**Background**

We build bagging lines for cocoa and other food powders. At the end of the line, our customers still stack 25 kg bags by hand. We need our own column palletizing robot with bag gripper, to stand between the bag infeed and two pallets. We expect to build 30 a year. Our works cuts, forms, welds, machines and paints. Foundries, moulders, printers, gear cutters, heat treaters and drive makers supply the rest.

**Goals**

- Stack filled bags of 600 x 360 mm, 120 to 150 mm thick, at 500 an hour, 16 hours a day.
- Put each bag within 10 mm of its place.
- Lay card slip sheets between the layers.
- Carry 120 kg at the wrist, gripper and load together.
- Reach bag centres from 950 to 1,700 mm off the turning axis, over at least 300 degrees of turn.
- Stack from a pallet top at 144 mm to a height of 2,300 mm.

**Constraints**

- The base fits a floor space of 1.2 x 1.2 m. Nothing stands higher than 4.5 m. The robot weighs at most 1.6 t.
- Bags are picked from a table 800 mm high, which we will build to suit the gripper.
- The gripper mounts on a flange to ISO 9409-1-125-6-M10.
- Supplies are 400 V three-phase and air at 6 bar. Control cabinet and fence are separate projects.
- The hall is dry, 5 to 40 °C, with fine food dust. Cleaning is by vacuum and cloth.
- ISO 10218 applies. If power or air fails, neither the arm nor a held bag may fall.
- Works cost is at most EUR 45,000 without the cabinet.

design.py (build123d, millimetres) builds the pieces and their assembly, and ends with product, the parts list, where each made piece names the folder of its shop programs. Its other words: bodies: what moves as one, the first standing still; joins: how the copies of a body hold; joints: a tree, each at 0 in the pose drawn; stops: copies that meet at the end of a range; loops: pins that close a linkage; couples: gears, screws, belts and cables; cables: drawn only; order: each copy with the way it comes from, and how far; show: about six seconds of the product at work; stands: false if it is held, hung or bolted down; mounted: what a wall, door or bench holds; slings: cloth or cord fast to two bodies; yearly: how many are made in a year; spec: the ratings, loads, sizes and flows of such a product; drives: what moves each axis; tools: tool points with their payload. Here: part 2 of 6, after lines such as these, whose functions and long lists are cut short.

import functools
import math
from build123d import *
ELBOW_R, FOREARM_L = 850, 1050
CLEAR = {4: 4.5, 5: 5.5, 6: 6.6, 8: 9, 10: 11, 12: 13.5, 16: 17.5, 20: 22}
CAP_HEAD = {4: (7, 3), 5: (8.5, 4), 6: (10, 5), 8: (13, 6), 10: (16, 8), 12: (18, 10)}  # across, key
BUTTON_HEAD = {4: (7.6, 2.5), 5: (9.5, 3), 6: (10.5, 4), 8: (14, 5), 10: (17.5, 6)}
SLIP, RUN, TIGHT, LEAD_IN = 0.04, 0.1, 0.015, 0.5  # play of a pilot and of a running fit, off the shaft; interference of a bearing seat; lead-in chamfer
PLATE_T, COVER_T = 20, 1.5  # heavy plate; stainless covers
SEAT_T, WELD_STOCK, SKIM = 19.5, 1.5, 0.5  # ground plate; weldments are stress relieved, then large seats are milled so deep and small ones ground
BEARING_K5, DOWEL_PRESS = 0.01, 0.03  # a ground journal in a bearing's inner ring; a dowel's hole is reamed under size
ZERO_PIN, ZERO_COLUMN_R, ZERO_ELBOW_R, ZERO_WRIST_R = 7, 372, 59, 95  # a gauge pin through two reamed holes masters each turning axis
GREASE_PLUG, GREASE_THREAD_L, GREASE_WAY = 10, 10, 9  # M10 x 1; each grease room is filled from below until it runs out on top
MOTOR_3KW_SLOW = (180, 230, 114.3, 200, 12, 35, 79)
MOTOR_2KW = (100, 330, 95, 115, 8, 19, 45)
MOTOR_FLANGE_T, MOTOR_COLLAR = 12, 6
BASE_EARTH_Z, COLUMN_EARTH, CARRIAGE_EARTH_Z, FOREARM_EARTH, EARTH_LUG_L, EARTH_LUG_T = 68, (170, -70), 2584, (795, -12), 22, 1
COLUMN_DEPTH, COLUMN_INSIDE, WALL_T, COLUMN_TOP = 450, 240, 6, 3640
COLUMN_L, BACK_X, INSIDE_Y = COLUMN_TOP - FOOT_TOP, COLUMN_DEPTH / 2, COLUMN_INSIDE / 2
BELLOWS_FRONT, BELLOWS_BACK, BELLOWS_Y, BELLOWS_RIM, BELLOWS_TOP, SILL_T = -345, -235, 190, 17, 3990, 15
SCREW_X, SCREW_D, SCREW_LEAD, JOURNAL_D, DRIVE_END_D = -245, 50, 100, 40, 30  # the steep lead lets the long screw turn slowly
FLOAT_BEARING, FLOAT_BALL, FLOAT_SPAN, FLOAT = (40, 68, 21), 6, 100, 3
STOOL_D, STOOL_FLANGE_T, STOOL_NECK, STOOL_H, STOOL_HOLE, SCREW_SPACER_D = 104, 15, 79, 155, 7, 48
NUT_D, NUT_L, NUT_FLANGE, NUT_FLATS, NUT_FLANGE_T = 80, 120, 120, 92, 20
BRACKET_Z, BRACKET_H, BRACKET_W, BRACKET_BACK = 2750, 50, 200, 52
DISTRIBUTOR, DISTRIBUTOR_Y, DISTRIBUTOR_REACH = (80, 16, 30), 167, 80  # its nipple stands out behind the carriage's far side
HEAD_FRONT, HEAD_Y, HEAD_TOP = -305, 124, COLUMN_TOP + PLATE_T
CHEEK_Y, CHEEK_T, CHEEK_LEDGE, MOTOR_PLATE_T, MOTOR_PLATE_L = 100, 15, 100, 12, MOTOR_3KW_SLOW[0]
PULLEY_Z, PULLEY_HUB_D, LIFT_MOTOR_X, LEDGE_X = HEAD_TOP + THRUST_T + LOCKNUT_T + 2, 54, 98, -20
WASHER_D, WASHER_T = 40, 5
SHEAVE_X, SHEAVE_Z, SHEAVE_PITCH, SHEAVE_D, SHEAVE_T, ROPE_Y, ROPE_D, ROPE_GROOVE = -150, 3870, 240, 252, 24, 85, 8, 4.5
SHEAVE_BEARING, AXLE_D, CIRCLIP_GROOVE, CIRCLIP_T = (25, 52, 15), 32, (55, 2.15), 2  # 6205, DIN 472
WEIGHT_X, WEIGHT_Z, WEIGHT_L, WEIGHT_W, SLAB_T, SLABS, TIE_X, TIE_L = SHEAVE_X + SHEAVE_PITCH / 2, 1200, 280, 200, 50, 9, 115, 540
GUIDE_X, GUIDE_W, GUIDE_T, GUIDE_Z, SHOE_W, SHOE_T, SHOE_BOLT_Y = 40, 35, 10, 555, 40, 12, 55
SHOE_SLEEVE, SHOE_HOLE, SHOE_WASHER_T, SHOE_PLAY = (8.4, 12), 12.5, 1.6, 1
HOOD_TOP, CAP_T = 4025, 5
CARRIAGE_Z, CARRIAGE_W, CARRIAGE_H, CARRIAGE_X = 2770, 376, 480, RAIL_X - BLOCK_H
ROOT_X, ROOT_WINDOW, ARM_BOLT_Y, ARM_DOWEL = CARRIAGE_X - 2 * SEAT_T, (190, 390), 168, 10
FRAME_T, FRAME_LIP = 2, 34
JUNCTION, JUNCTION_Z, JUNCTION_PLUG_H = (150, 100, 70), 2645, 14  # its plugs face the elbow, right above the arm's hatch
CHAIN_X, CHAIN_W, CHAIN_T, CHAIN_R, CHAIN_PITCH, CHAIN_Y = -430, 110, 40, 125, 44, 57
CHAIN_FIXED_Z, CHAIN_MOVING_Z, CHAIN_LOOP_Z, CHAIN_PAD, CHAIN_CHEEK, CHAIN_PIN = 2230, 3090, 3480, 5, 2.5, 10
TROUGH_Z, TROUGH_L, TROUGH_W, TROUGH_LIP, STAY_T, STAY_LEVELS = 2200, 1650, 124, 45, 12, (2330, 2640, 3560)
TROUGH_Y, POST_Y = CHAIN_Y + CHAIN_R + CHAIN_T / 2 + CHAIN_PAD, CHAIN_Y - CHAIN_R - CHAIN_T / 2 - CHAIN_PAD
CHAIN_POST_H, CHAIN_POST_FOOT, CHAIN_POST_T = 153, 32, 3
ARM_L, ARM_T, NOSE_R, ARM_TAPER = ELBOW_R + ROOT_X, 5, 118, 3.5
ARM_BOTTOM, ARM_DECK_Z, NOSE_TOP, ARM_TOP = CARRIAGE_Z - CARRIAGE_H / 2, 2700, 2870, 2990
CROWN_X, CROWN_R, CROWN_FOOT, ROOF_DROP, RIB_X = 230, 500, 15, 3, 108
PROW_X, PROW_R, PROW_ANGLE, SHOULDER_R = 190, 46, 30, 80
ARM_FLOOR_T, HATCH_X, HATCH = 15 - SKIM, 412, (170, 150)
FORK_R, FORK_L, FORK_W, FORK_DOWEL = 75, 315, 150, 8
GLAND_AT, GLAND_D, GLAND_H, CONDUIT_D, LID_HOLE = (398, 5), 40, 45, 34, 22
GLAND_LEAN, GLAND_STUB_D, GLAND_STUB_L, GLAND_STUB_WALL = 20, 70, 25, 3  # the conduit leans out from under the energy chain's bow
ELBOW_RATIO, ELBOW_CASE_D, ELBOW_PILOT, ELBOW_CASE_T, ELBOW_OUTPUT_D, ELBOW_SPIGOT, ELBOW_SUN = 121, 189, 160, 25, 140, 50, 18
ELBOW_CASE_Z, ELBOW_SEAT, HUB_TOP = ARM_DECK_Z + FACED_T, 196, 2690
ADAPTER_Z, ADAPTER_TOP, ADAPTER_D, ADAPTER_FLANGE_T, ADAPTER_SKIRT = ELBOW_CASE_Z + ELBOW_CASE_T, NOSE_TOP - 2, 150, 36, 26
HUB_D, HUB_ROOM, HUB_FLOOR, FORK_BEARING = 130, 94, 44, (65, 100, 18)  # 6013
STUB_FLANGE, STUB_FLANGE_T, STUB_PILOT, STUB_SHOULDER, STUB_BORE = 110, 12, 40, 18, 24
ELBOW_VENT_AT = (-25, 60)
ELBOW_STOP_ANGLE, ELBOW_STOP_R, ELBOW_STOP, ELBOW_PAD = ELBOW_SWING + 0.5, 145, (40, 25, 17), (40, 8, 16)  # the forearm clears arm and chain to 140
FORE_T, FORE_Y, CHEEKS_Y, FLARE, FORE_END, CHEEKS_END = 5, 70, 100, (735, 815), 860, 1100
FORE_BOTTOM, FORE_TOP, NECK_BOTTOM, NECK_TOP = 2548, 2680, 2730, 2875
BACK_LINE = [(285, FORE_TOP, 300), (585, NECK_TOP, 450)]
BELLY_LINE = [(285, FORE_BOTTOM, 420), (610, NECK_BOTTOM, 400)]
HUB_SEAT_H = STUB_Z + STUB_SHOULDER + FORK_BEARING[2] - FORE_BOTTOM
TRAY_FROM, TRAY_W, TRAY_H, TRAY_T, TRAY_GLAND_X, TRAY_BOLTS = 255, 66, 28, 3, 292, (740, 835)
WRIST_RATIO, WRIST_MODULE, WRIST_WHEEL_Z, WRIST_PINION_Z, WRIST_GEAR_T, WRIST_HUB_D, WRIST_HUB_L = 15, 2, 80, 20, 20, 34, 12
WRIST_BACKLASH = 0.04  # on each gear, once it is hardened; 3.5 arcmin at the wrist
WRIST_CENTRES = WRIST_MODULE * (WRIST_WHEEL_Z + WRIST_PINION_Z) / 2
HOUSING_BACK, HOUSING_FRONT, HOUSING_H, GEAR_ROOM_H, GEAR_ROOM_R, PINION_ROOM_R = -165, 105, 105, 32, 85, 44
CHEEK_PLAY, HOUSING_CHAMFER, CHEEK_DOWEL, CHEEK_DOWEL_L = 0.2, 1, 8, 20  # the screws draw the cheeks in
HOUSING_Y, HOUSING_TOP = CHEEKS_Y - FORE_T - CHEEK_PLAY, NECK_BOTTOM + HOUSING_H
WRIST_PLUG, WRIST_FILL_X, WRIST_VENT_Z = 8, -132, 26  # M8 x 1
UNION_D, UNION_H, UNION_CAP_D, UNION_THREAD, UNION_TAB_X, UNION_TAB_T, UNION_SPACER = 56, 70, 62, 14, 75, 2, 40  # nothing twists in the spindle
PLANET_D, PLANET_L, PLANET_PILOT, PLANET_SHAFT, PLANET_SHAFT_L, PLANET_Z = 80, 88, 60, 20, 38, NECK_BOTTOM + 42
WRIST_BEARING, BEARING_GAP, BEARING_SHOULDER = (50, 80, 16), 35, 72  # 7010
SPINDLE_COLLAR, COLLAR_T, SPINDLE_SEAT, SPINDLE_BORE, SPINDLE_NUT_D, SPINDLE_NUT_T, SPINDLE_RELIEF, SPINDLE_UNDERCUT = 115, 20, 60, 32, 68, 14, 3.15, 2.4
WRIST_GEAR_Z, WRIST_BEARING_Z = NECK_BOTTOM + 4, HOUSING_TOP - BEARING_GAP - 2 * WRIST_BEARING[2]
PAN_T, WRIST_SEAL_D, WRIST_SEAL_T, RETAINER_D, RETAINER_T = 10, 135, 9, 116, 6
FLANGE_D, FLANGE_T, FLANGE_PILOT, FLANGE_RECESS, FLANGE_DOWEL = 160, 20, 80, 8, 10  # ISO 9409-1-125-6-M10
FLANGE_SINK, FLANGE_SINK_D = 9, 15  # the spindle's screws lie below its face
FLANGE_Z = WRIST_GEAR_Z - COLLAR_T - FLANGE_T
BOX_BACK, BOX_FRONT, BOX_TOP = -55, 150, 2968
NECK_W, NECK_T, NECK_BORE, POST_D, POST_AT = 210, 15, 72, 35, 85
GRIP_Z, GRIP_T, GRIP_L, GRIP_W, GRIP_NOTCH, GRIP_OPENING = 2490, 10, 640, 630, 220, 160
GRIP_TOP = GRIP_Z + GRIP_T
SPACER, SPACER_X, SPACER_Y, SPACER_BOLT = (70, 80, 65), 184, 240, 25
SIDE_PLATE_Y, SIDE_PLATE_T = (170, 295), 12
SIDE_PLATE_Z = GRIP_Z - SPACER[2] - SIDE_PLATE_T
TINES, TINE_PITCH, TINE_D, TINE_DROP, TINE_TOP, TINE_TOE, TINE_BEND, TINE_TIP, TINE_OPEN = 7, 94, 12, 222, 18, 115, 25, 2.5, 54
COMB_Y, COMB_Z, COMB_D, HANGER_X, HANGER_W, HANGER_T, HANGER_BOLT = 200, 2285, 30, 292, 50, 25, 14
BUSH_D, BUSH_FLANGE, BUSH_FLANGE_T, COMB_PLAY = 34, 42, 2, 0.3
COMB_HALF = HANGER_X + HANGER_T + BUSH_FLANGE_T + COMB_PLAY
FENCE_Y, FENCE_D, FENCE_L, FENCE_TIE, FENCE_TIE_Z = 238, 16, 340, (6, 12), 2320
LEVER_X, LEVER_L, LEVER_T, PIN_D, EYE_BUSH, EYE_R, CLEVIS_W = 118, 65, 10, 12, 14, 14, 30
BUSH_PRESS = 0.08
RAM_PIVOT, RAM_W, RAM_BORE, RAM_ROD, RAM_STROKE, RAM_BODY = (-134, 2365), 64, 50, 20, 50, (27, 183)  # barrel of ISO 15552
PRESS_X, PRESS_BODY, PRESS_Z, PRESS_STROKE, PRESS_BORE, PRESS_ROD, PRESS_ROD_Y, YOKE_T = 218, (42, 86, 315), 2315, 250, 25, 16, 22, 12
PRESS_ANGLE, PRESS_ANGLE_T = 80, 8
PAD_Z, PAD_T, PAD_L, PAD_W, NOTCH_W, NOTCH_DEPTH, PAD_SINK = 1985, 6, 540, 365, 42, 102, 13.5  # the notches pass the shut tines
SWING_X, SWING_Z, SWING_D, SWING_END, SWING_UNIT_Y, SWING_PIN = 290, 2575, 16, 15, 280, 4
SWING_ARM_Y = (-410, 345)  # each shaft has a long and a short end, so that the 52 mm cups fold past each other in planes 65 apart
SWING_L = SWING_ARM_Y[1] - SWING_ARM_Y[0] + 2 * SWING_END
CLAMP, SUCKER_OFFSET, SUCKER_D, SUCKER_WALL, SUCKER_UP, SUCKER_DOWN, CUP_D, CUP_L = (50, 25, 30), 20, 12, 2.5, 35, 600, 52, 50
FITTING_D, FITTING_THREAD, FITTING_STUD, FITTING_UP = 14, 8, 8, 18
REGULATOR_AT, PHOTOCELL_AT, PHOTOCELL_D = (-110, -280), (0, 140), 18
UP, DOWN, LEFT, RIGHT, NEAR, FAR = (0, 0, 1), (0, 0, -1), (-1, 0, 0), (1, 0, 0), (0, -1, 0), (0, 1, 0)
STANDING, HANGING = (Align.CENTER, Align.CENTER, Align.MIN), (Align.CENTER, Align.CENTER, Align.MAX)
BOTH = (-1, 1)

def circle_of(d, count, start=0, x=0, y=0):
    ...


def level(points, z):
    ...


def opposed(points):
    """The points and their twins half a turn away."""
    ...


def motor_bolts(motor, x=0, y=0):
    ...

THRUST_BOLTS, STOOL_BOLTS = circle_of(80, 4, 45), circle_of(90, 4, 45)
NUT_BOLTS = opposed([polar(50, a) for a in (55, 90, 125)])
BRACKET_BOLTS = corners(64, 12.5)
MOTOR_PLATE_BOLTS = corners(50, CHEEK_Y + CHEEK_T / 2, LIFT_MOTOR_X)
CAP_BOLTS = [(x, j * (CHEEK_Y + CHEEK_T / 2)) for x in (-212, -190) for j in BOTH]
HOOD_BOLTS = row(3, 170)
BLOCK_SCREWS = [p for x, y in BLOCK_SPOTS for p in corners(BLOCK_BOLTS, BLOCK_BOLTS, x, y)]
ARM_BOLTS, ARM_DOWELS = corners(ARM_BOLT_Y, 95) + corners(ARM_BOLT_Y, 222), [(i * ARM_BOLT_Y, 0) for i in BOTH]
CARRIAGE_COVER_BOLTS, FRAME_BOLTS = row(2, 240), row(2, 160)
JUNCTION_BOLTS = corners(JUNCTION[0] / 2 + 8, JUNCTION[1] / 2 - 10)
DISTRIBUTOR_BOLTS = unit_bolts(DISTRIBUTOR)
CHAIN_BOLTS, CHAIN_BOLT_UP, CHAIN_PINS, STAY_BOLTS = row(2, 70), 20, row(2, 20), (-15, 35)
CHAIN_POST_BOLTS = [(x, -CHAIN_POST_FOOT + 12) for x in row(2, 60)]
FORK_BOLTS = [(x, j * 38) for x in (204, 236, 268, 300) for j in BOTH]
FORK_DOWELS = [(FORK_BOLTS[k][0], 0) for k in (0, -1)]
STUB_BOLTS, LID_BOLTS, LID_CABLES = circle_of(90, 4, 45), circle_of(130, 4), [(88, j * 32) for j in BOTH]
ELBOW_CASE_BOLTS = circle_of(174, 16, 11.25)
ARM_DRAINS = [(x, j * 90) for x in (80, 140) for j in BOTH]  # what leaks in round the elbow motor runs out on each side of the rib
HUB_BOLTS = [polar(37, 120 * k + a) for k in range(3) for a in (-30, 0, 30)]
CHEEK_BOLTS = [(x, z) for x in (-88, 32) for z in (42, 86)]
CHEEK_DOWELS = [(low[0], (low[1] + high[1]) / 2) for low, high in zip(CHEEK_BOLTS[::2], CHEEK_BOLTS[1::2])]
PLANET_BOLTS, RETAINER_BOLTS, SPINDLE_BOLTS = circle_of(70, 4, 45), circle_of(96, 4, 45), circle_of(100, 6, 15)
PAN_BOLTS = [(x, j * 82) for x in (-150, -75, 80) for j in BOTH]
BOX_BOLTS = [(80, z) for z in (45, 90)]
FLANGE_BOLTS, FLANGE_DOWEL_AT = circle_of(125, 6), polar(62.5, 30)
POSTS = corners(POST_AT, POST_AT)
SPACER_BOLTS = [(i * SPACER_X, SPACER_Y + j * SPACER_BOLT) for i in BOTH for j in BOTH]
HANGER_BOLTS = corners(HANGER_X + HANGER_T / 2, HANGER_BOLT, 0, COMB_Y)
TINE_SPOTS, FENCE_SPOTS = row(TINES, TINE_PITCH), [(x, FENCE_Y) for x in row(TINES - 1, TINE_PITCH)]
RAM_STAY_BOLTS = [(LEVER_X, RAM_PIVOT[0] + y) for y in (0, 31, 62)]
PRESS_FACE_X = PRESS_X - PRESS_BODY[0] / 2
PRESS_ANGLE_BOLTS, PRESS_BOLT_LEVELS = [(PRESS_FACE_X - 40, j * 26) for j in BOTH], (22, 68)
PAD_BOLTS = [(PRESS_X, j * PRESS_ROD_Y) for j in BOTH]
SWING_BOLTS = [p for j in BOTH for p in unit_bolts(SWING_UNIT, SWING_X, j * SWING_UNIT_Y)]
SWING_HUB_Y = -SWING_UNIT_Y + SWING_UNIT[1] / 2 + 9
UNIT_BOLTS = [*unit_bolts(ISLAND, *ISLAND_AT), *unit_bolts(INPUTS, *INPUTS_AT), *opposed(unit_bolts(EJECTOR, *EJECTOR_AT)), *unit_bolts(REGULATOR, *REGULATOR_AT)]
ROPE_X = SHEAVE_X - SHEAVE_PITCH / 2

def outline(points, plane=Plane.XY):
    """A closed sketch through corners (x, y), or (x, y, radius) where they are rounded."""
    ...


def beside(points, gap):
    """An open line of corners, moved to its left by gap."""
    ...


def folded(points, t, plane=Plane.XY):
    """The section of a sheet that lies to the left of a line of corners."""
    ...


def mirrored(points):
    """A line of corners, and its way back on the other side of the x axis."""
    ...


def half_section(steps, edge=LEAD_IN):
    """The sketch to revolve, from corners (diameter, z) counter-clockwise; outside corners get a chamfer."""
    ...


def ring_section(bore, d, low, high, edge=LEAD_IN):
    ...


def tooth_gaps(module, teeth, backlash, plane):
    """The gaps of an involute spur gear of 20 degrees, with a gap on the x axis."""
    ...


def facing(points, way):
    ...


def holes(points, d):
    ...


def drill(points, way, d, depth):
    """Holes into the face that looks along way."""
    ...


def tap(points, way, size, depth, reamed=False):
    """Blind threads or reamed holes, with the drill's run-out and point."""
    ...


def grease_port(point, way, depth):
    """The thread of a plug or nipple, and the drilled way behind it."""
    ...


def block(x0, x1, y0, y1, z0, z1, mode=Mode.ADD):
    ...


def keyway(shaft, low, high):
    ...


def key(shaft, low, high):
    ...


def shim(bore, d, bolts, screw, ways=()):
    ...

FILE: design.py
def make_head_cheek():
    high, back = BELLOWS_TOP - HEAD_TOP, LIFT_MOTOR_X + MOTOR_PLATE_L / 2
    with BuildPart() as cheek:
        with BuildSketch():
            add(outline([(-BACK_X, 0), (back, 0), (back, CHEEK_LEDGE), (LEDGE_X, CHEEK_LEDGE, 30), (SHEAVE_X + 20, high, 20), (-BACK_X, high)]))
            holes([(SHEAVE_X, SHEAVE_Z - HEAD_TOP)], CLEAR[12])
        extrude(amount=CHEEK_T)
        tap([(x, CHEEK_LEDGE, CHEEK_T / 2) for x, y in MOTOR_PLATE_BOLTS if y > 0], FAR, 8, 17)
        tap([(x, high, CHEEK_T / 2) for x, y in CAP_BOLTS if y > 0], FAR, 6, 14)
    return cheek.part


def make_lift_motor_plate():
    with BuildPart() as plate:
        with BuildSketch():
            RectangleRounded(MOTOR_PLATE_L, 2 * HEAD_Y - 2, 6)
            holes([(0, 0)], MOTOR_3KW_SLOW[2])
            holes(motor_bolts(MOTOR_3KW_SLOW), MOTOR_3KW_SLOW[4])
            with Locations(*[(x - LIFT_MOTOR_X, y) for x, y in MOTOR_PLATE_BOLTS]):
                SlotOverall(24, CLEAR[8], mode=Mode.SUBTRACT)  # the plate slides to tension the belt
        extrude(amount=MOTOR_PLATE_T)
    return plate.part


def make_bearing_stool():
    """Its screws are tightened with the nut run down, which centres it."""
    bore = FLOAT_BEARING[1] + SLIP / 2
    with BuildPart() as stool:
        revolve(half_section([(bore, 0), (STOOL_D, 0), (STOOL_D, STOOL_FLANGE_T), (STOOL_NECK, STOOL_FLANGE_T), (STOOL_NECK, STOOL_H), (bore, STOOL_H)]), Axis.Z)
        drill(level(STOOL_BOLTS, 0), DOWN, STOOL_HOLE, STOOL_FLANGE_T)
    return stool.part


def make_screw_spacer():
    """The locknut clamps it between the inner rings of the two lower bearings."""
    with BuildPart() as spacer:
        revolve(ring_section(JOURNAL_D + 2 * RUN, SCREW_SPACER_D, 0, FLOAT_SPAN - FLOAT_BEARING[2]), Axis.Z)
    return spacer.part


def make_end_washer():
    with BuildPart() as washer:
        revolve(ring_section(CLEAR[10], WASHER_D, 0, WASHER_T), Axis.Z)
    return washer.part


def make_sheave():
    seat, width, shoulder = SHEAVE_BEARING[1] - TIGHT, SHEAVE_BEARING[2], SHEAVE_BEARING[1] - 6
    with BuildPart() as sheave:
        revolve(half_section([(shoulder, -SHEAVE_T / 2), (SHEAVE_D, -SHEAVE_T / 2), (SHEAVE_D, SHEAVE_T / 2), (seat, SHEAVE_T / 2), (seat, -width / 2), (shoulder, -width / 2)]), Axis.Z)
        revolve(ring_section(shoulder, CIRCLIP_GROOVE[0], width / 2, width / 2 + CIRCLIP_GROOVE[1], 0), Axis.Z, mode=Mode.SUBTRACT)
        root = (SHEAVE_PITCH - ROPE_D) / 2
        revolve(outline(mirrored([(SHEAVE_D / 2 + 1, ROPE_GROOVE), (root, ROPE_GROOVE, ROPE_GROOVE)]), Plane.XZ), Axis.Z, mode=Mode.SUBTRACT)
    return sheave.part


def make_sheave_axle():
    journal, shoulder = SHEAVE_BEARING[0] - SLIP / 2, ROPE_Y - SHEAVE_BEARING[2] / 2
    with BuildPart() as axle:
        revolve(half_section([(0, -CHEEK_Y), (journal, -CHEEK_Y), (journal, -shoulder), (AXLE_D, -shoulder), (AXLE_D, shoulder), (journal, shoulder), (journal, CHEEK_Y), (0, CHEEK_Y)]), Axis.Z)
        for side in BOTH:
            tap([(0, 0, side * CHEEK_Y)], (0, 0, side), 12, 24)
    return axle.part


def make_sheave_spacer():
    with BuildPart() as spacer:
        revolve(ring_section(SHEAVE_BEARING[0] + 0.2, AXLE_D, 0, CHEEK_Y - ROPE_Y - SHEAVE_BEARING[2] / 2), Axis.Z)
    return spacer.part


def make_bellows_cap():
    ear = CHEEK_Y + CHEEK_T / 2
    with BuildPart() as cap:
        with BuildSketch():
            add(outline(mirrored([(BELLOWS_FRONT, BELLOWS_Y, 3), (BELLOWS_BACK, BELLOWS_Y, 3), (BELLOWS_BACK, ear + 13, 3), (-178, ear + 13, 3), (-178, ear - 9, 3), (-BACK_X + 5, ear - 9, 3)])))
            holes(CAP_BOLTS, CLEAR[6])
        extrude(amount=CAP_T)
    return cap.part


def make_hood_half():
    """The hood is too deep for the brake, so two halves are welded along its top"""
    # Its open ends cool the motor; the belt under it runs 3.7 m up, beyond reach and inside the cell's fence.
    half, high = HEAD_Y + COVER_T, HOOD_TOP - COLUMN_TOP
    with BuildPart() as hood:
        extrude(folded([(half, 0), (half, high, 2 * COVER_T), (0, high)], COVER_T, Plane.YZ), BACK_X - 2, both=True)
        drill([(x, half, PLATE_T / 2) for x in HOOD_BOLTS], FAR, CLEAR[5], COVER_T)
    return hood.part


def weight_section():
    with BuildSketch() as sketch:
        RectangleRounded(WEIGHT_L, WEIGHT_W, 12)
        with Locations(*[(GUIDE_X - WEIGHT_X, j * WEIGHT_W / 2) for j in BOTH]):
            RectangleRounded(GUIDE_T + 14, 2 * (WEIGHT_W / 2 - INSIDE_Y + GUIDE_W + 6), 5, mode=Mode.SUBTRACT)
        holes([(i * TIE_X, 0) for i in BOTH], CLEAR[16])
    return sketch.sketch


def make_weight_slab():
    with BuildPart() as slab:
        extrude(weight_section(), SLAB_T)
    return slab.part


def make_weight_end():
    with BuildPart() as end:
        extrude(weight_section(), PLATE_T)
        drill([(0, j * ROPE_Y, PLATE_T) for j in BOTH], UP, 12, PLATE_T)
        drill([(GUIDE_X - WEIGHT_X, j * SHOE_BOLT_Y, PLATE_T) for j in BOTH], UP, 8, PLATE_T)
    return end.part


def make_weight_shoe():
    with BuildPart() as shoe:
        with BuildSketch():
            RectangleRounded(SHOE_W, WEIGHT_W, 4)
            with Locations(*[(0, j * INSIDE_Y) for j in BOTH]):
                Rectangle(GUIDE_T + 2 * SHOE_PLAY, 2 * (GUIDE_W + SHOE_PLAY), mode=Mode.SUBTRACT)
            holes([(0, j * SHOE_BOLT_Y) for j in BOTH], SHOE_HOLE)
        extrude(amount=SHOE_T)
    return shoe.part


# ======================================================================== carriage


def make_carriage_plate():
    with BuildPart() as plate:
        with BuildSketch():
            Rectangle(CARRIAGE_W, CARRIAGE_H)
            holes(BLOCK_SCREWS, CLEAR[8])
            holes(ARM_BOLTS, 12)
            holes(ARM_DOWELS, ARM_DOWEL - DOWEL_PRESS)
            holes([(x, y + BRACKET_Z + BRACKET_H / 2 - CARRIAGE_Z) for x, y in BRACKET_BOLTS], CLEAR[10])
            holes([(x, y + JUNCTION_Z - CARRIAGE_Z) for x, y in JUNCTION_BOLTS], 6)
            holes([(0, CARRIAGE_EARTH_Z - CARRIAGE_Z)], 6)
            holes([(-DISTRIBUTOR_Y, along) for along, _ in DISTRIBUTOR_BOLTS], 5)
        extrude(amount=SEAT_T)
        for side in BOTH:
            tap([(side * CARRIAGE_W / 2, y, SEAT_T / 2) for y in CARRIAGE_COVER_BOLTS], (side, 0, 0), 5, 11)
            tap([(x, side * CARRIAGE_H / 2, SEAT_T / 2) for x in FRAME_BOLTS], (0, side, 0), 5, 11)
    return plate.part


def make_nut_bracket():
    """Joins ball nut and ropes to the carriage"""
    face = CARRIAGE_X - SCREW_X
    with BuildPart() as bracket:
        block(face, BRACKET_BACK, -BRACKET_W / 2, BRACKET_W / 2, 0, BRACKET_H)
        drill([(0, 0, BRACKET_H)], UP, NUT_D, BRACKET_H)
        tap(level(NUT_BOLTS, 0), DOWN, 10, 19)
        drill([(ROPE_X - SCREW_X, j * ROPE_Y, BRACKET_H) for j in BOTH], UP, CLEAR[12], BRACKET_H)
        tap([(face, y, BRACKET_H / 2 + z) for y, z in BRACKET_BOLTS], LEFT, 10, 19)
    return bracket.part


def make_carriage_cover():
    """x as in the robot, y outward from the carriage's edge."""
    with BuildPart() as cover:
        extrude(folded([(BELLOWS_BACK, -13), (BELLOWS_BACK, COVER_T, 2 * COVER_T), (ROOT_X, COVER_T)], COVER_T), CARRIAGE_H / 2 - 4, both=True)
        drill([(CARRIAGE_X - SEAT_T / 2, 0, z) for z in CARRIAGE_COVER_BOLTS], NEAR, CLEAR[5], COVER_T)
    return cover.part


def make_carriage_frame():
    half = BELLOWS_Y + FRAME_T
    with BuildPart() as frame:
        extrude(folded([(half, -FRAME_LIP), (half, FRAME_T, 2 * FRAME_T), (-half, FRAME_T, 2 * FRAME_T), (-half, -FRAME_LIP)], FRAME_T, Plane.YZ.offset(BELLOWS_FRONT)), BELLOWS_BACK - BELLOWS_FRONT)
        extrude(outline(mirrored([(0, BELLOWS_Y - BELLOWS_RIM), (CARRIAGE_X + 2, BELLOWS_Y - BELLOWS_RIM, 8)])), FRAME_T, mode=Mode.SUBTRACT)
        drill([(CARRIAGE_X - SEAT_T / 2, y, FRAME_T) for y in FRAME_BOLTS], UP, CLEAR[5], FRAME_T)
    return frame.part


# ======================================================================== inner arm and elbow


def arm_half_width(x):
    return (NOSE_R + x * math.sin(math.radians(ARM_TAPER))) / math.cos(math.radians(ARM_TAPER))


ARM_END = ARM_L - ARM_T * math.sin(math.radians(ARM_TAPER))
ARM_LINE = mirrored([(ARM_END, arm_half_width(ARM_END)), (-NOSE_R / math.sin(math.radians(ARM_TAPER)), 0, NOSE_R)])
PROW_TIP = PROW_X - PROW_R / math.sin(math.radians(PROW_ANGLE))
SHOULDER_X = PROW_TIP + arm_half_width(PROW_TIP) / (math.tan(math.radians(PROW_ANGLE)) - math.tan(math.radians(ARM_TAPER)))
PROW_LINE = mirrored([ARM_LINE[0], (SHOULDER_X, arm_half_width(SHOULDER_X), SHOULDER_R), (PROW_TIP, 0, PROW_R)])
CROWN_SLOPE = (ARM_TOP - NOSE_TOP) / (CROWN_X - CROWN_FOOT)


def make_arm_root():
    with BuildPart() as root:
        with BuildSketch():
            RectangleRounded(CARRIAGE_W, CARRIAGE_H, 3)
            RectangleRounded(*ROOT_WINDOW, 15, mode=Mode.SUBTRACT)
            holes(BLOCK_SCREWS, 16)
            holes(ARM_BOLTS, CLEAR[12])
            holes(ARM_DOWELS, ARM_DOWEL)
        extrude(amount=SEAT_T)
    return root.part


def make_arm_wall():
    with BuildPart() as wall:
        extrude(folded(ARM_LINE, ARM_T), NOSE_TOP - ARM_DECK_Z)
        flank = Plane.XZ.rotated((0, 0, -ARM_TAPER)).offset(NOSE_R)
        length = flank.to_local_coords(Vector(*ARM_LINE[-1])).X
        low, high = NOSE_TOP - ARM_DECK_Z, ARM_TOP - ARM_DECK_Z
        crown = extrude(outline([(CROWN_FOOT, low), (length, low), (length, high), (CROWN_X, high, CROWN_R)], flank), -ARM_T)
        mirror(crown, Plane.XZ)
    return wall.part


def make_arm_prow():
    """The lower wall draws in to a prow, so that the forearm can fold beside it."""
    with BuildPart() as prow:
        extrude(folded(PROW_LINE, ARM_T), ARM_DECK_Z - ARM_BOTTOM)
    return prow.part


def make_arm_deck():
    with BuildPart() as deck:
        with BuildSketch():
            add(outline(beside(ARM_LINE, ARM_T)))
            holes([(0, 0)], ELBOW_PILOT)
            holes(ELBOW_CASE_BOLTS, 8)
            holes(ARM_DRAINS, CLEAR[6])
            with Locations((ARM_L, 0)):
                RectangleRounded(2 * (ARM_L - SHOULDER_X), ROOT_WINDOW[0] + 10, 40, mode=Mode.SUBTRACT)
        extrude(amount=SEAT_T)
        drill([(0, 0, SEAT_T)], UP, ELBOW_SEAT, WELD_STOCK)
    return deck.part

def make_elbow_stop():
    """One on the forearm's back, and two under the arm's deck."""
    with BuildPart() as stop:
        Box(*ELBOW_STOP, align=STANDING)
    return stop.part


def make_arm_floor():
    with BuildPart() as floor:
        with BuildSketch():
            add(outline(beside(PROW_LINE, ARM_T)))
            holes(FORK_BOLTS, 10)
            holes(FORK_DOWELS, FORK_DOWEL - DOWEL_PRESS)
            with Locations((HATCH_X, 0)):
                SlotOverall(*HATCH, mode=Mode.SUBTRACT)
        extrude(amount=ARM_FLOOR_T)
    return floor.part


def make_arm_roof():
    """z from its flat top."""
    start = RIB_X - 2
    with BuildPart() as roof:
        extrude(folded([(ARM_L, 0), (CROWN_X, 0, CROWN_R - ROOF_DROP), (start, (start - CROWN_X) * CROWN_SLOPE)], ARM_T, Plane.XZ), CARRIAGE_W / 2, both=True)
        extrude(outline(beside(ARM_LINE, ARM_T + RUN)), -ARM_L, mode=Mode.INTERSECT)
        drill([(*GLAND_AT, 0)], UP, GLAND_STUB_D - 2 * GLAND_STUB_WALL, ARM_T)
        chain = (CHAIN_X + ELBOW_R, CHAIN_Y - CHAIN_R)
        with BuildSketch():
            with Locations(chain):
                RectangleRounded(CHAIN_W - 26, CHAIN_T - 8, 8)
        extrude(amount=-ARM_T, mode=Mode.SUBTRACT)
        drill([(chain[0] + x, POST_Y + y, 0) for x, y in CHAIN_POST_BOLTS], UP, 5, ARM_T)
    return roof.part


def make_gland_stub():
    """A tube, mitred where it stands on the roof"""
    with BuildPart() as stub:
        revolve(ring_section(GLAND_STUB_D - 2 * GLAND_STUB_WALL, GLAND_STUB_D, -GLAND_STUB_L, GLAND_STUB_L, 0), Axis.Z)
        split(bisect_by=Plane.XY.rotated((0, GLAND_LEAN, 0)))
    return stub.part


def make_gland_plate():
    with BuildPart() as plate:
        revolve(ring_section(GLAND_D, GLAND_STUB_D, 0, ARM_T, 0), Axis.Z)
    return plate.part


def make_arm_rib():
    """Ties roof to deck behind the reducer"""
    high = ARM_TOP - ROOF_DROP - (CROWN_X - RIB_X) * CROWN_SLOPE - ARM_T * math.hypot(1, CROWN_SLOPE) - ARM_DECK_Z - SEAT_T
    with BuildPart() as rib:
        with BuildSketch():
            Rectangle(2 * (arm_half_width(RIB_X) - ARM_T - RUN), high, align=(Align.CENTER, Align.MIN))
            with Locations((0, 90)):
                RectangleRounded(100, 90, 20, mode=Mode.SUBTRACT)
        extrude(amount=ARM_T)
    return rib.part


def make_nose_lid():
    with BuildPart() as lid:
        with BuildSketch():
            add(outline(beside(mirrored([(RIB_X - 4, arm_half_width(RIB_X - 4)), ARM_LINE[1]]), ARM_T + 1)))
            RectangleRounded(MOTOR_2KW[0] + 2, MOTOR_2KW[0] + 2, 8, mode=Mode.SUBTRACT)
            holes(LID_BOLTS, CLEAR[5])
            holes(LID_CABLES, LID_HOLE)
            holes([ELBOW_VENT_AT], GREASE_PLUG + 3)
        extrude(amount=NOSE_TOP - ADAPTER_TOP)
    return lid.part


def make_chain_post():
    """The chain's moving end is screwed inside this channel, which holds the moving run upright; y = 0 is the inside of its web."""
    half, t, start = TROUGH_W / 2, CHAIN_POST_T, 10
    with BuildPart() as post:
        extrude(folded([(-half, TROUGH_LIP), (-half, -t, 2 * t), (half, -t, 2 * t), (half, TROUGH_LIP)], t, Plane.XY.offset(start)), CHAIN_POST_H - start)
        extrude(folded([(-CHAIN_POST_FOOT, 0), (0, 0, 2 * t), (0, start)], t, Plane.YZ), half - 2 * t - 4, both=True)
        drill(level(CHAIN_POST_BOLTS, t), UP, CLEAR[5], t)
        drill([(x, 0, CHAIN_MOVING_Z + CHAIN_BOLT_UP - ARM_TOP + ROOF_DROP) for x in CHAIN_BOLTS], FAR, CLEAR[6], t)
    return post.part


def make_motor_adapter():
    """Closes the elbow reducer's grease room, with liquid gasket under the motor's flange; the old grease leaves by the plug beside the motor"""
    high, pilot = ADAPTER_TOP - ADAPTER_Z, MOTOR_2KW[2]
    with BuildPart() as adapter:
        revolve(half_section([(ELBOW_PILOT, 0), (ELBOW_CASE_D, 0), (ELBOW_CASE_D, ADAPTER_FLANGE_T), (ADAPTER_D, ADAPTER_FLANGE_T), (ADAPTER_D, high), (pilot, high), (pilot, high - 30), (pilot - 20, high - 30), (pilot - 20, ADAPTER_SKIRT), (ELBOW_PILOT, ADAPTER_SKIRT)]), Axis.Z)
        drill(level(ELBOW_CASE_BOLTS, 0), DOWN, CLEAR[8], ADAPTER_FLANGE_T)
        tap(level(motor_bolts(MOTOR_2KW), high), UP, 8, 20)
        tap(level(LID_BOLTS, high), UP, 5, 12)
        grease_port((*ELBOW_VENT_AT, high), UP, high - ADAPTER_SKIRT)
    return adapter.part


def make_fork_plate():
    """The bearing centres it on the hub; it is then screwed tight, and the dowels are reamed in place."""
    with BuildPart() as fork:
        with BuildSketch():
            add(outline(mirrored([(FORK_L, FORK_W / 2, 10), (-FORK_R, FORK_W / 2, FORK_R)])))
            holes([(0, 0)], STUB_PILOT)
            holes(STUB_BOLTS, CLEAR[8])
            holes(FORK_BOLTS, CLEAR[10])
            holes(FORK_DOWELS, FORK_DOWEL)
            holes([(-ZERO_ELBOW_R, 0)], ZERO_PIN)
        extrude(amount=PLATE_T)
    return fork.part


def make_fork_shim():
    """Leaves the fork's bearing without axial load"""
    return shim(STUB_PILOT, STUB_FLANGE, STUB_BOLTS, 8)


def make_fork_stub():
    """Steadies the forearm's hub from below; a grease gun reaches through it"""
    journal, width = FORK_BEARING[0] + BEARING_K5, FORK_BEARING[2]
    pilot, top = STUB_PILOT - SLIP, STUB_SHOULDER + width
    with BuildPart() as stub:
        revolve(half_section([(STUB_BORE, -10), (pilot, -10), (pilot, 0), (STUB_FLANGE, 0), (STUB_FLANGE, STUB_FLANGE_T), (FORK_BEARING[0] + 8, STUB_FLANGE_T), (FORK_BEARING[0] + 8, STUB_SHOULDER), (journal, STUB_SHOULDER), (journal, top), (STUB_BORE, top)]), Axis.Z)
        drill(level(STUB_BOLTS, 0), DOWN, 8, STUB_FLANGE_T)
    return stub.part


# ======================================================================== forearm and wrist

FORE_LINE = mirrored([(CHEEKS_END, CHEEKS_Y), (FLARE[1], CHEEKS_Y, 8 + FORE_T), (FLARE[0], FORE_Y, 8), (-FORE_Y, FORE_Y, FORE_Y)])


def make_forearm_hub():
    seat, high, spigot = FORK_BEARING[1] - TIGHT, HUB_TOP - FORE_BOTTOM, ELBOW_SPIGOT - SLIP
    with BuildPart() as hub:
        revolve(half_section([(seat, 0), (HUB_D, 0), (HUB_D, high), (spigot, high), (spigot, high + 5), (0, high + 5), (0, high - HUB_FLOOR), (HUB_ROOM, high - HUB_FLOOR), (HUB_ROOM, HUB_SEAT_H), (seat, HUB_SEAT_H)]), Axis.Z)
        drill(level(HUB_BOLTS, high), UP, CLEAR[12], HUB_FLOOR)
        grease_port((0, 0, high - HUB_FLOOR), DOWN, HUB_FLOOR + 5)
        tap([(ZERO_ELBOW_R, 0, 0)], DOWN, ZERO_PIN, 10, reamed=True)
    return hub.part


def make_forearm_wall():
    """One strip, rolled round the hub and joggled out to the two cheeks that hold the wrist."""
    side = [(-FORE_Y, FORE_BOTTOM), *BELLY_LINE, (CHEEKS_END, NECK_BOTTOM, 5), (CHEEKS_END, HOUSING_TOP, 5), (950, HOUSING_TOP, 80), (FORE_END + 15, NECK_TOP, 55), *BACK_LINE[::-1], (-FORE_Y, FORE_TOP)]
    with BuildPart() as wall:
        extrude(folded(FORE_LINE, FORE_T), NECK_TOP - FORE_BOTTOM)
        extrude(outline([(x, z - FORE_BOTTOM, *r) for x, z, *r in side], Plane.XZ), CHEEKS_Y, both=True, mode=Mode.INTERSECT)
        for spots, d in ((CHEEK_BOLTS, CLEAR[10]), (CHEEK_DOWELS, CHEEK_DOWEL)):  # in line through both cheeks, after welding
            drill([(FOREARM_L + x, CHEEKS_Y, NECK_BOTTOM + z - FORE_BOTTOM) for x, z in spots], FAR, d, 2 * CHEEKS_Y)
    return wall.part


def forearm_strip(line, t, bolts=()):
    """A rolled strip between the walls; t is its thickness, upward."""
    (_, low, _), (_, high, _) = line
    with BuildPart() as strip:
        extrude(folded([(x, z - FORE_BOTTOM, *r) for x, z, *r in [(25, low), *line, (FORE_END, high)]], t, Plane.XZ), CHEEKS_Y, both=True)
        extrude(outline(beside(FORE_LINE, FORE_T)), NECK_TOP - FORE_BOTTOM, mode=Mode.INTERSECT)
        drill([(0, 0, 0)], DOWN, HUB_D, HUB_TOP - FORE_BOTTOM)
        for x, y, size in bolts:
            drill([(x, y, high - FORE_BOTTOM)], UP, size, FORE_T)
    return strip.part


def make_forearm_back():
    return forearm_strip(BACK_LINE, -FORE_T, [*((x, 0, 5) for x in TRAY_BOLTS), (*FOREARM_EARTH, 6)])


def make_forearm_belly():
    return forearm_strip(BELLY_LINE, FORE_T)


def make_forearm_end():
    with BuildPart() as end:
        with BuildSketch():
            Rectangle(2 * (CHEEKS_Y - FORE_T), NECK_TOP - NECK_BOTTOM - 2 * FORE_T)
            holes([(0, 0)], 7)  # vent of the closed box
        extrude(amount=FORE_T)
    return end.part


def make_cable_tray():
    half, bend = TRAY_W / 2, 2 * TRAY_T
    with BuildPart() as tray:
        extrude(folded([(half, 0), (half, TRAY_H, bend), (-half, TRAY_H, bend), (-half, 0)], TRAY_T, Plane.YZ.offset(TRAY_FROM)), FORE_END - TRAY_FROM)
        drill([(TRAY_GLAND_X, 0, TRAY_H)], UP, GLAND_D, TRAY_T)
        drill([(x, 0, TRAY_H) for x in TRAY_BOLTS], UP, CLEAR[5], TRAY_T)
    return tray.part


def make_wrist_housing():
    with BuildPart() as housing:
        block(HOUSING_BACK, HOUSING_FRONT, -HOUSING_Y, HOUSING_Y, 0, HOUSING_H)
        chamfer(housing.edges().filter_by(Axis.X).group_by(Axis.Z)[0], HOUSING_CHAMFER)
        with BuildSketch():
            Circle(GEAR_ROOM_R)
            with Locations((-WRIST_CENTRES, 0)):
                Circle(PINION_ROOM_R)
        extrude(amount=GEAR_ROOM_H, mode=Mode.SUBTRACT)
        drill([(0, 0, HOUSING_H)], UP, WRIST_BEARING[1], HOUSING_TOP - WRIST_BEARING_Z)
        drill([(0, 0, HOUSING_H)], UP, BEARING_SHOULDER, HOUSING_H)
        drill([(-WRIST_CENTRES, 0, HOUSING_H)], UP, PLANET_D + 6, HOUSING_TOP - PLANET_Z)
        drill([(-WRIST_CENTRES, 0, HOUSING_H)], UP, PLANET_PILOT, HOUSING_H)
        drill([(x - WRIST_CENTRES, y, GEAR_ROOM_H) for x, y in PLANET_BOLTS], DOWN, CLEAR[6], PLANET_Z - NECK_BOTTOM - GEAR_ROOM_H)
        tap(level(RETAINER_BOLTS, HOUSING_H), UP, 6, 13)
        tap(level(PAN_BOLTS, 0), DOWN, 6, 13)
        tap([(UNION_TAB_X, 0, HOUSING_H)], UP, 5, 16)
        drill([(HOUSING_FRONT, 0, WRIST_VENT_Z)], RIGHT, WRIST_PLUG, HOUSING_FRONT - GEAR_ROOM_R + 1)
        for side in BOTH:
            tap([(x, side * HOUSING_Y, z) for x, z in CHEEK_BOLTS], (0, side, 0), 10, 23)
            tap([(x, side * HOUSING_Y, z) for x, z in CHEEK_DOWELS], (0, side, 0), CHEEK_DOWEL - DOWEL_PRESS, CHEEK_DOWEL_L - FORE_T + 1, reamed=True)
            tap([(x, side * HOUSING_Y, z) for x, z in BOX_BOLTS], (0, side, 0), 5, 11)
    return housing.part


def make_wrist_pan():
    with BuildPart() as pan:
        with BuildSketch():
            with Locations(((HOUSING_BACK + HOUSING_FRONT) / 2, 0)):
                RectangleRounded(HOUSING_FRONT - HOUSING_BACK, 2 * (HOUSING_Y - HOUSING_CHAMFER), 8)
            holes([(0, 0)], WRIST_SEAL_D)
            holes(PAN_BOLTS, CLEAR[6])
            holes([(WRIST_FILL_X, 0)], WRIST_PLUG)
            holes([(ZERO_WRIST_R, 0)], ZERO_PIN)
        extrude(amount=PAN_T)
    return pan.part


SPINDLE_SHOULDER, SPINDLE_THREAD = WRIST_BEARING_Z - WRIST_GEAR_Z, HOUSING_TOP - WRIST_GEAR_Z
SPINDLE_TOP = SPINDLE_THREAD + SPINDLE_NUT_T + 2 + UNION_THREAD
UNION_Z = HOUSING_TOP + UNION_SPACER


def make_wrist_spindle():
    """z from the wheel's seat; it ends in M50 x 1.5"""
    thread, seat, spigot = WRIST_BEARING[0], SPINDLE_SEAT - SLIP, SPINDLE_SEAT - SLIP
    journal, relief = thread + BEARING_K5, SPINDLE_THREAD - SPINDLE_RELIEF
    with BuildPart() as spindle:
        revolve(half_section([(SPINDLE_BORE, -COLLAR_T - 6), (spigot, -COLLAR_T - 6), (spigot, -COLLAR_T), (SPINDLE_COLLAR, -COLLAR_T), (SPINDLE_COLLAR, 0), (seat, 0), (seat, SPINDLE_SHOULDER), (journal, SPINDLE_SHOULDER), (journal, relief), (thread, SPINDLE_THREAD), (thread, SPINDLE_TOP), (SPINDLE_BORE, SPINDLE_TOP)], 1), Axis.Z)
        revolve(ring_section(thread - SPINDLE_UNDERCUT, seat, relief, SPINDLE_THREAD, 0), Axis.Z, mode=Mode.SUBTRACT)
        drill(level(SPINDLE_BOLTS, 0), UP, CLEAR[8], COLLAR_T)
    return spindle.part


def make_wrist_wheel():
    with BuildPart() as wheel:
        revolve(ring_section(SPINDLE_SEAT, WRIST_MODULE * (WRIST_WHEEL_Z + 2), 0, WRIST_GEAR_T), Axis.Z)
        extrude(tooth_gaps(WRIST_MODULE, WRIST_WHEEL_Z, WRIST_BACKLASH, Plane.XY), WRIST_GEAR_T, mode=Mode.SUBTRACT)
        drill(level(SPINDLE_BOLTS, 0), DOWN, 8, WRIST_GEAR_T)
    return wheel.part


def make_wrist_pinion():
    tip, top = WRIST_MODULE * (WRIST_PINION_Z + 2), WRIST_GEAR_T + 1
    with BuildPart() as pinion:
        revolve(half_section([(PLANET_SHAFT, -1), (tip, -1), (tip, top), (WRIST_HUB_D, top), (WRIST_HUB_D, top + WRIST_HUB_L), (PLANET_SHAFT, top + WRIST_HUB_L)]), Axis.Z)
        extrude(tooth_gaps(WRIST_MODULE, WRIST_PINION_Z, WRIST_BACKLASH, Plane.XY.offset(-1)), top + 1, mode=Mode.SUBTRACT)
        keyway(PLANET_SHAFT, -1, top + WRIST_HUB_L)
        drill([(-WRIST_HUB_D / 2, 0, top + WRIST_HUB_L / 2)], LEFT, 6, WRIST_HUB_D / 2)
    return pinion.part


def make_bearing_sleeve():
    with BuildPart() as sleeve:
        revolve(ring_section(BEARING_SHOULDER, WRIST_BEARING[1] - RUN, 0, BEARING_GAP), Axis.Z)
    return sleeve.part


def make_bearing_retainer():
    with BuildPart() as retainer:
        with BuildSketch():
            Circle(RETAINER_D / 2)
            holes([(0, 0)], BEARING_SHOULDER)
            holes(RETAINER_BOLTS, CLEAR[6])
        extrude(amount=RETAINER_T)
    return retainer.part


def make_tool_flange():
    with BuildPart() as flange:
        revolve(half_section([(FLANGE_PILOT, 0), (FLANGE_D, 0), (FLANGE_D, FLANGE_T), (SPINDLE_SEAT, FLANGE_T), (SPINDLE_SEAT, FLANGE_RECESS), (FLANGE_PILOT, FLANGE_RECESS)]), Axis.Z)
        with Locations(*facing(level(SPINDLE_BOLTS, 0), DOWN)):
            CounterBoreHole(CLEAR[8] / 2, FLANGE_SINK_D / 2, FLANGE_SINK)
        drill(level(FLANGE_BOLTS, FLANGE_T), UP, 10, FLANGE_T)
        drill([(*FLANGE_DOWEL_AT, FLANGE_T)], UP, FLANGE_DOWEL, FLANGE_T)
    return flange.part


def make_wrist_box():
    """Front and top; the sides are welded on, since the box is too deep for the brake"""
    high = BOX_TOP - NECK_BOTTOM
    with BuildPart() as box:
        extrude(folded([(BOX_FRONT, 0), (BOX_FRONT, high, 2 * COVER_T), (BOX_BACK, high)], COVER_T, Plane.XZ), HOUSING_Y, both=True)
    return box.part


def make_wrist_box_side():
    high, cheek = BOX_TOP - NECK_BOTTOM, CHEEKS_END - FOREARM_L + 2
    with BuildPart() as side:
        with BuildSketch():
            add(outline([(cheek, 0), (BOX_FRONT, 0), (BOX_FRONT, high, 2 * COVER_T), (BOX_BACK, high), (BOX_BACK, HOUSING_H + 2), (cheek, HOUSING_H + 2, 6)]))
            holes(BOX_BOLTS, CLEAR[5])
        extrude(amount=COVER_T)
    return side.part


# ======================================================================== gripper


def make_neck_plate():
    with BuildPart() as plate:
        with BuildSketch():
            RectangleRounded(NECK_W, NECK_W, 20)
            holes([(0, 0)], NECK_BORE)
            holes(FLANGE_BOLTS + POSTS, CLEAR[10])
            holes([FLANGE_DOWEL_AT], FLANGE_DOWEL - DOWEL_PRESS)
            holes([(ZERO_WRIST_R, 0)], ZERO_PIN)
        extrude(amount=NECK_T)
    return plate.part


def make_centring_ring():
    """Pressed into the neck plate, it enters the tool flange's recess"""
    seat, pilot, low, high = NECK_BORE + BUSH_PRESS, FLANGE_PILOT - SLIP, 3 - NECK_T, FLANGE_RECESS - 1
    with BuildPart() as ring:
        revolve(half_section([(SPINDLE_SEAT, low), (seat, low), (seat, 0), (pilot, 0), (pilot, high), (SPINDLE_SEAT, high)], 1), Axis.Z)
    return ring.part


def make_neck_post():
    length = FLANGE_Z - NECK_T - GRIP_TOP
    with BuildPart() as post:
        revolve(ring_section(0, POST_D, 0, length), Axis.Z)
        tap([(0, 0, 0)], DOWN, 10, 24)
        tap([(0, 0, length)], UP, 10, 24)
    return post.part


def make_gripper_frame():
    with BuildPart() as frame:
        with BuildSketch():
            RectangleRounded(GRIP_L, GRIP_W, 10)
            with Locations(*opposed([(PRESS_FACE_X + GRIP_L / 2, 0)])):
                RectangleRounded(GRIP_L, GRIP_NOTCH, 20, mode=Mode.SUBTRACT)
            with Locations(*opposed([(0, 195)])):
                RectangleRounded(240, 56, 20, mode=Mode.SUBTRACT)
            holes([(0, 0)], GRIP_OPENING)
            holes(POSTS, CLEAR[10])
            holes(opposed(SPACER_BOLTS), CLEAR[8])
            holes(opposed(PRESS_ANGLE_BOLTS), 8)
            holes(opposed(RAM_STAY_BOLTS + SWING_BOLTS) + UNIT_BOLTS, CLEAR[6])
            holes([PHOTOCELL_AT], PHOTOCELL_D)
        extrude(amount=GRIP_T)
    return frame.part


def make_side_spacer():
    with BuildPart() as spacer:
        Box(*SPACER, align=STANDING)
        drill([(0, j * SPACER_BOLT, 0) for j in BOTH], DOWN, CLEAR[8], SPACER[2])
    return spacer.part


def make_side_plate():
    inner, outer = SIDE_PLATE_Y
    with BuildPart() as plate:
        with BuildSketch():
            with Locations((0, (inner + outer) / 2)):
                RectangleRounded(2 * (HANGER_X + HANGER_T), outer - inner, 5)
            holes(SPACER_BOLTS, 8)
            holes(HANGER_BOLTS + FENCE_SPOTS, CLEAR[8])
        extrude(amount=SIDE_PLATE_T)
    return plate.part


def make_comb_hanger():
    high = SIDE_PLATE_Z - COMB_Z
    with BuildPart() as hanger:
        with BuildSketch():
            add(outline(mirrored([(high, HANGER_W / 2), (-HANGER_W / 2, HANGER_W / 2, 12)])))
            holes([(0, 0)], BUSH_D)
        extrude(amount=HANGER_T)
        tap([(high, j * HANGER_BOLT, HANGER_T / 2) for j in BOTH], RIGHT, 8, 21)
    return hanger.part


def make_comb_shaft():
    with BuildPart() as shaft:
        Cylinder(COMB_D / 2, 2 * COMB_HALF, rotation=(0, 90, 0))
        drill([(x, 0, COMB_D / 2) for x in TINE_SPOTS], UP, TINE_D + 0.2, COMB_D)
        for side in BOTH:
            tap([(side * COMB_HALF, 0, 0)], (side, 0, 0), 10, 18)
    return shaft.part


def make_tine():
    with BuildPart() as tine:
        with BuildLine(Plane.YZ):
            FilletPolyline((0, TINE_TOP), (0, -TINE_DROP), (-TINE_TOE, -TINE_DROP), radius=TINE_BEND)
        with BuildSketch(Plane.XY.offset(TINE_TOP)):
            Circle(TINE_D / 2)
        sweep()
        chamfer([edge for face in tine.faces().filter_by(GeomType.PLANE) for edge in face.edges()], TINE_TIP)  # blunt, to spare the bags
    return tine.part


def make_comb_lever():
    with BuildPart() as lever:
        with BuildSketch():
            Circle(COMB_D / 2 + 12)
            with Locations((LEVER_L / 2, 0)):
                SlotCenterToCenter(LEVER_L, 2 * EYE_R + 2)
            holes([(0, 0)], COMB_D + 0.4)
            holes([(LEVER_L, 0)], EYE_BUSH)
        extrude(amount=LEVER_T)
    return lever.part


def make_ram_stay():
    high, reach = GRIP_Z - RAM_PIVOT[1], RAM_STAY_BOLTS[-1][1] - RAM_PIVOT[0] + EYE_R
    with BuildPart() as stay:
        with BuildSketch():
            add(outline([(-EYE_R, -EYE_R, EYE_R), (EYE_R, -EYE_R, EYE_R), (EYE_R, 36, 20), (reach, high - 32, 10), (reach, high), (-EYE_R, high)]))
            holes([(0, 0)], EYE_BUSH)
        extrude(amount=LEVER_T)
        tap([(y - RAM_PIVOT[0], high, LEVER_T / 2) for _, y in RAM_STAY_BOLTS], FAR, 6, 17)
    return stay.part


def make_fence_rod():
    with BuildPart() as rod:
        Cylinder(FENCE_D / 2, FENCE_L, align=HANGING)
        tap([(0, 0, 0)], UP, 8, 16)
    return rod.part


def make_fence_tie():
    with BuildPart() as tie:
        Box((TINES - 2) * TINE_PITCH + 2 * FENCE_D, *FENCE_TIE)
    return tie.part


def make_press_angle():
    """x = 0 is the face that the cylinder lies on."""
    leg, t = PRESS_ANGLE, PRESS_ANGLE_T
    with BuildPart() as angle:
        extrude(outline([(0, 0), (0, leg), (-t, leg), (-t, t), (-leg, t), (-leg, 0)], Plane.XZ), PRESS_BODY[1] / 2, both=True)
        drill([(x - PRESS_FACE_X, y, t) for x, y in PRESS_ANGLE_BOLTS], UP, CLEAR[8], t)
        drill([(0, 0, z) for z in PRESS_BOLT_LEVELS], RIGHT, CLEAR[8], t)
    return angle.part


def make_hold_down_plate():
    with BuildPart() as plate:
        with BuildSketch() as sketch:
            Rectangle(PAD_L, PAD_W)
            with Locations(*opposed([(x, PAD_W / 2) for x in TINE_SPOTS[1:-1]])):
                RectangleRounded(NOTCH_W, 2 * NOTCH_DEPTH, 15, mode=Mode.SUBTRACT)
            fillet([v for v in sketch.vertices() if abs(v.Y) > PAD_W / 2 - 1], 14)
        extrude(amount=PAD_T)
        with Locations(*facing(level(opposed(PAD_BOLTS), 0), DOWN)):
            CounterSinkHole(CLEAR[6] / 2, PAD_SINK / 2, counter_sink_angle=90)  # flush, to spare the bags
    return plate.part


def make_swing_shaft():
    with BuildPart() as shaft:
        with Locations((0, sum(SWING_ARM_Y) / 2, 0)):
            Cylinder(SWING_D / 2, SWING_L, rotation=(90, 0, 0))
        drill([(0, y, SWING_D / 2) for y in (SWING_HUB_Y, *SWING_ARM_Y)], UP, SWING_PIN - DOWEL_PRESS, SWING_D)
    return shaft.part


def make_swing_clamp():
    length, wide, high = CLAMP
    with BuildPart() as clamp:
        block(high / 2 - length, high / 2, -wide / 2, wide / 2, -high / 2, high / 2)
        drill([(0, wide / 2, 0)], FAR, SWING_D, wide)
        drill([(-SUCKER_OFFSET, 0, high / 2)], UP, SUCKER_D + 0.1, high)
        drill([(0, 0, high / 2)], UP, SWING_PIN, high)
        drill([(high / 2 - length, 0, 0)], LEFT, 6, length - high / 2 - SUCKER_OFFSET)
    return clamp.part


def make_suction_arm():
    with BuildPart() as arm:
        revolve(ring_section(SUCKER_D - 2 * SUCKER_WALL, SUCKER_D, -SUCKER_DOWN, SUCKER_UP, 0), Axis.Z)
        drill([(0, 0, SUCKER_UP)], UP, FITTING_THREAD, FITTING_STUD + 2)  # M8 x 1 for the hose fitting
    return arm.part


# ======================================================================== bought parts


def socket(key_size, top, depth):
    with BuildSketch(Plane.XY.offset(top - depth)) as hexagon:
        RegularPolygon(key_size / 2, 6, major_radius=False)
    return hexagon.sketch


def shank(size, length):
    return [(0, -length), (size - 1.2, -length), (size, 0.6 - length)]

@functools.cache
def make_screw(standard, size, length):
    with BuildPart() as screw:
        if standard == "ISO4762":
            across, key_size = CAP_HEAD[size]
            head, top, deep = [(size, 0), (across, 0), (across, 0.9 * size), (across - 0.2 * size, size), (0, size)], size, 0.55 * size
        elif standard == "ISO7380":
            across, key_size = BUTTON_HEAD[size]
            head, top, deep = [(size, 0), (across, 0), (across, 0.08 * size), (0.9 * across, 0.22 * size), (0.68 * across, 0.43 * size), (key_size * 1.25, 0.55 * size), (0, 0.55 * size)], 0.55 * size, 0.35 * size
        elif standard == "ISO10642":
            head, top, deep, key_size = [(size, -0.62 * size), (2.24 * size, 0), (0, 0)], 0, 0.4 * size, BUTTON_HEAD[size][1]
        else:
            head, top, deep, key_size = [(size, 0), (0, 0)], 0, 0.5 * size, size / 2
        revolve(half_section(shank(size, length) + head, 0), Axis.Z)
        extrude(socket(key_size, top, deep), deep, mode=Mode.SUBTRACT)
    return screw.part


def make_hexagon_bolt(size, length, across, high):
    with BuildPart() as bolt:
        revolve(half_section(shank(size, length) + [(size, 0), (0, 0)], 0), Axis.Z)
        extrude(socket(across, high, high), high)
    return bolt.part


def make_nut(size, across, high):
    with BuildPart() as nut:
        with BuildSketch():
            RegularPolygon(across / 2, 6, major_radius=False)
            holes([(0, 0)], size)
        extrude(amount=high)
    return nut.part


def make_ring(bore, d, low, high, edge=LEAD_IN):
    with BuildPart() as ring:
        revolve(ring_section(bore, d, low, high, edge), Axis.Z)
    return ring.part


def make_pull_dowel():
    with BuildPart() as dowel:
        revolve(ring_section(0, CHEEK_DOWEL, 0, CHEEK_DOWEL_L, 0.8), Axis.Z)
        drill([(0, 0, CHEEK_DOWEL_L)], UP, 5, 8)  # M5 for the puller
    return dowel.part


def make_slotted_nut(bore, d, high):
    with BuildPart() as nut:
        revolve(ring_section(bore, d, 0, high), Axis.Z)
        with Locations(*facing(level(circle_of(d, 4), high), UP)):
            Box(5, 5, high, mode=Mode.SUBTRACT)
    return nut.part


def make_inner_ring(bearing):
    bore, d, wide = bearing
    return make_ring(bore, bore + 0.32 * (d - bore), 0, wide, 0.6)


def make_outer_ring(bearing):
    bore, d, wide = bearing
    with BuildPart() as ring:
        race, lip = bore + 0.32 * (d - bore) + RUN, d - 0.3 * (d - bore)
        revolve(half_section([(race, 0.8), (lip, 0.8), (lip, 0), (d, 0), (d, wide), (lip, wide), (lip, wide - 0.8), (race, wide - 0.8)], 0.6), Axis.Z)
    return ring.part


def make_o_ring(bore, cord):
    with BuildPart() as ring:
        Torus((bore + cord) / 2, cord / 2)
    return ring.part


def make_lip_seal(shaft, d, wide):
    """Its rubber rim is 0.3 over the seat, its lip 0.6 under the shaft."""
    with BuildPart() as seal:
        revolve(half_section([(shaft + 1, 0), (d + 0.3, 0), (d + 0.3, wide), (d - 3, wide), (d - 3, 2), (shaft + 4, 2), (shaft + 4, wide - 1), (shaft + 1, wide - 1), (shaft - 0.6, wide - 3), (shaft + 1, 2)], 0.3), Axis.Z)
    return seal.part


def make_circlip():
    d = CIRCLIP_GROOVE[0]
    with BuildPart() as clip:
        with BuildSketch():
            Circle(d / 2)
            holes([(1, 0)], d - 7.4)
            with Locations((d / 2, 0)):
                Rectangle(12, 13, mode=Mode.SUBTRACT)
        extrude(amount=CIRCLIP_T)
    return clip.part


def make_earth_lug():
    with BuildPart() as lug:
        with BuildSketch():
            Circle(6)
            Rectangle(EARTH_LUG_L, 6, align=(Align.MIN, Align.CENTER))
            holes([(0, 0)], 6.4)
        extrude(amount=EARTH_LUG_T)
        block(EARTH_LUG_L - 9, EARTH_LUG_L, -3, 3, 0, 6)
    return lug.part


def make_anchor():
    """Stud, washer and nut; the 130 that goes into the concrete is left off"""
    with BuildPart() as anchor:
        revolve(half_section([(0, -PLATE_T), (20, -PLATE_T), (20, 0), (37, 0), (37, 3), (20, 3), (20, 28), (0, 28)]), Axis.Z)
        extrude(socket(30, 21, 18), 18)
    return anchor.part


def motor_plugs(motor):
    """Where the power lead and the feedback lead leave their angled plugs."""
    frame, length = motor[:2]
    return [(0.68 * frame, side * 0.15 * frame, back * frame - length + frame / 4) for side, back in ((1, 0.55), (-1, 0.15))]


def make_servo_case(motor):
    """Flange, stator, brake and encoder cap; the shaft points up from z = 0."""
    frame, length, pilot, _, screw, shaft, _ = motor
    with BuildPart() as case:
        with BuildSketch():
            RectangleRounded(frame, frame, frame / 14)
            holes(motor_bolts(motor), CLEAR[screw])
        extrude(amount=-MOTOR_FLANGE_T)
        Cylinder((pilot - SLIP) / 2, 3, align=STANDING)
        for across, top, bottom in ((frame - 3, MOTOR_FLANGE_T, 0.62 * length), (frame - 7, 0.62 * length, 0.63 * length), (frame - 3, 0.63 * length, 0.86 * length), (frame - 8, 0.86 * length, length)):
            with BuildSketch(Plane.XY.offset(-top)):
                RegularPolygon(across / 2, 8, major_radius=False, rotation=22.5)
            extrude(amount=top - bottom)
        for x, y, z in motor_plugs(motor):
            block(frame / 3, x + frame / 10, y - frame / 10, y + frame / 10, z - frame / 3, z - frame / 8)
            with Locations((x, y, z)):
                Cylinder(frame / 11, frame / 5, align=HANGING)
        revolve(half_section([(0, -0.8 * length), (frame / 2 + 1, -0.8 * length), (frame / 2 + 1, -24), (shaft + 6 + RUN, -24), (shaft + 6 + RUN, 3), (0, 3)], 0), Axis.Z, mode=Mode.SUBTRACT)
    return case.part


def make_servo_rotor(motor):
    frame, length, _, _, _, shaft, out = motor
    with BuildPart() as rotor:
        low = 0.1 - 0.8 * length
        revolve(half_section([(0, low), (frame / 2, low), (frame / 2, -24.1), (shaft + 6, -24.1), (shaft + 6, MOTOR_COLLAR), (shaft - 0.02, MOTOR_COLLAR), (shaft - 0.02, out), (0, out)]), Axis.Z)
        key(shaft, MOTOR_COLLAR + 2, out - 2)
    return rotor.part
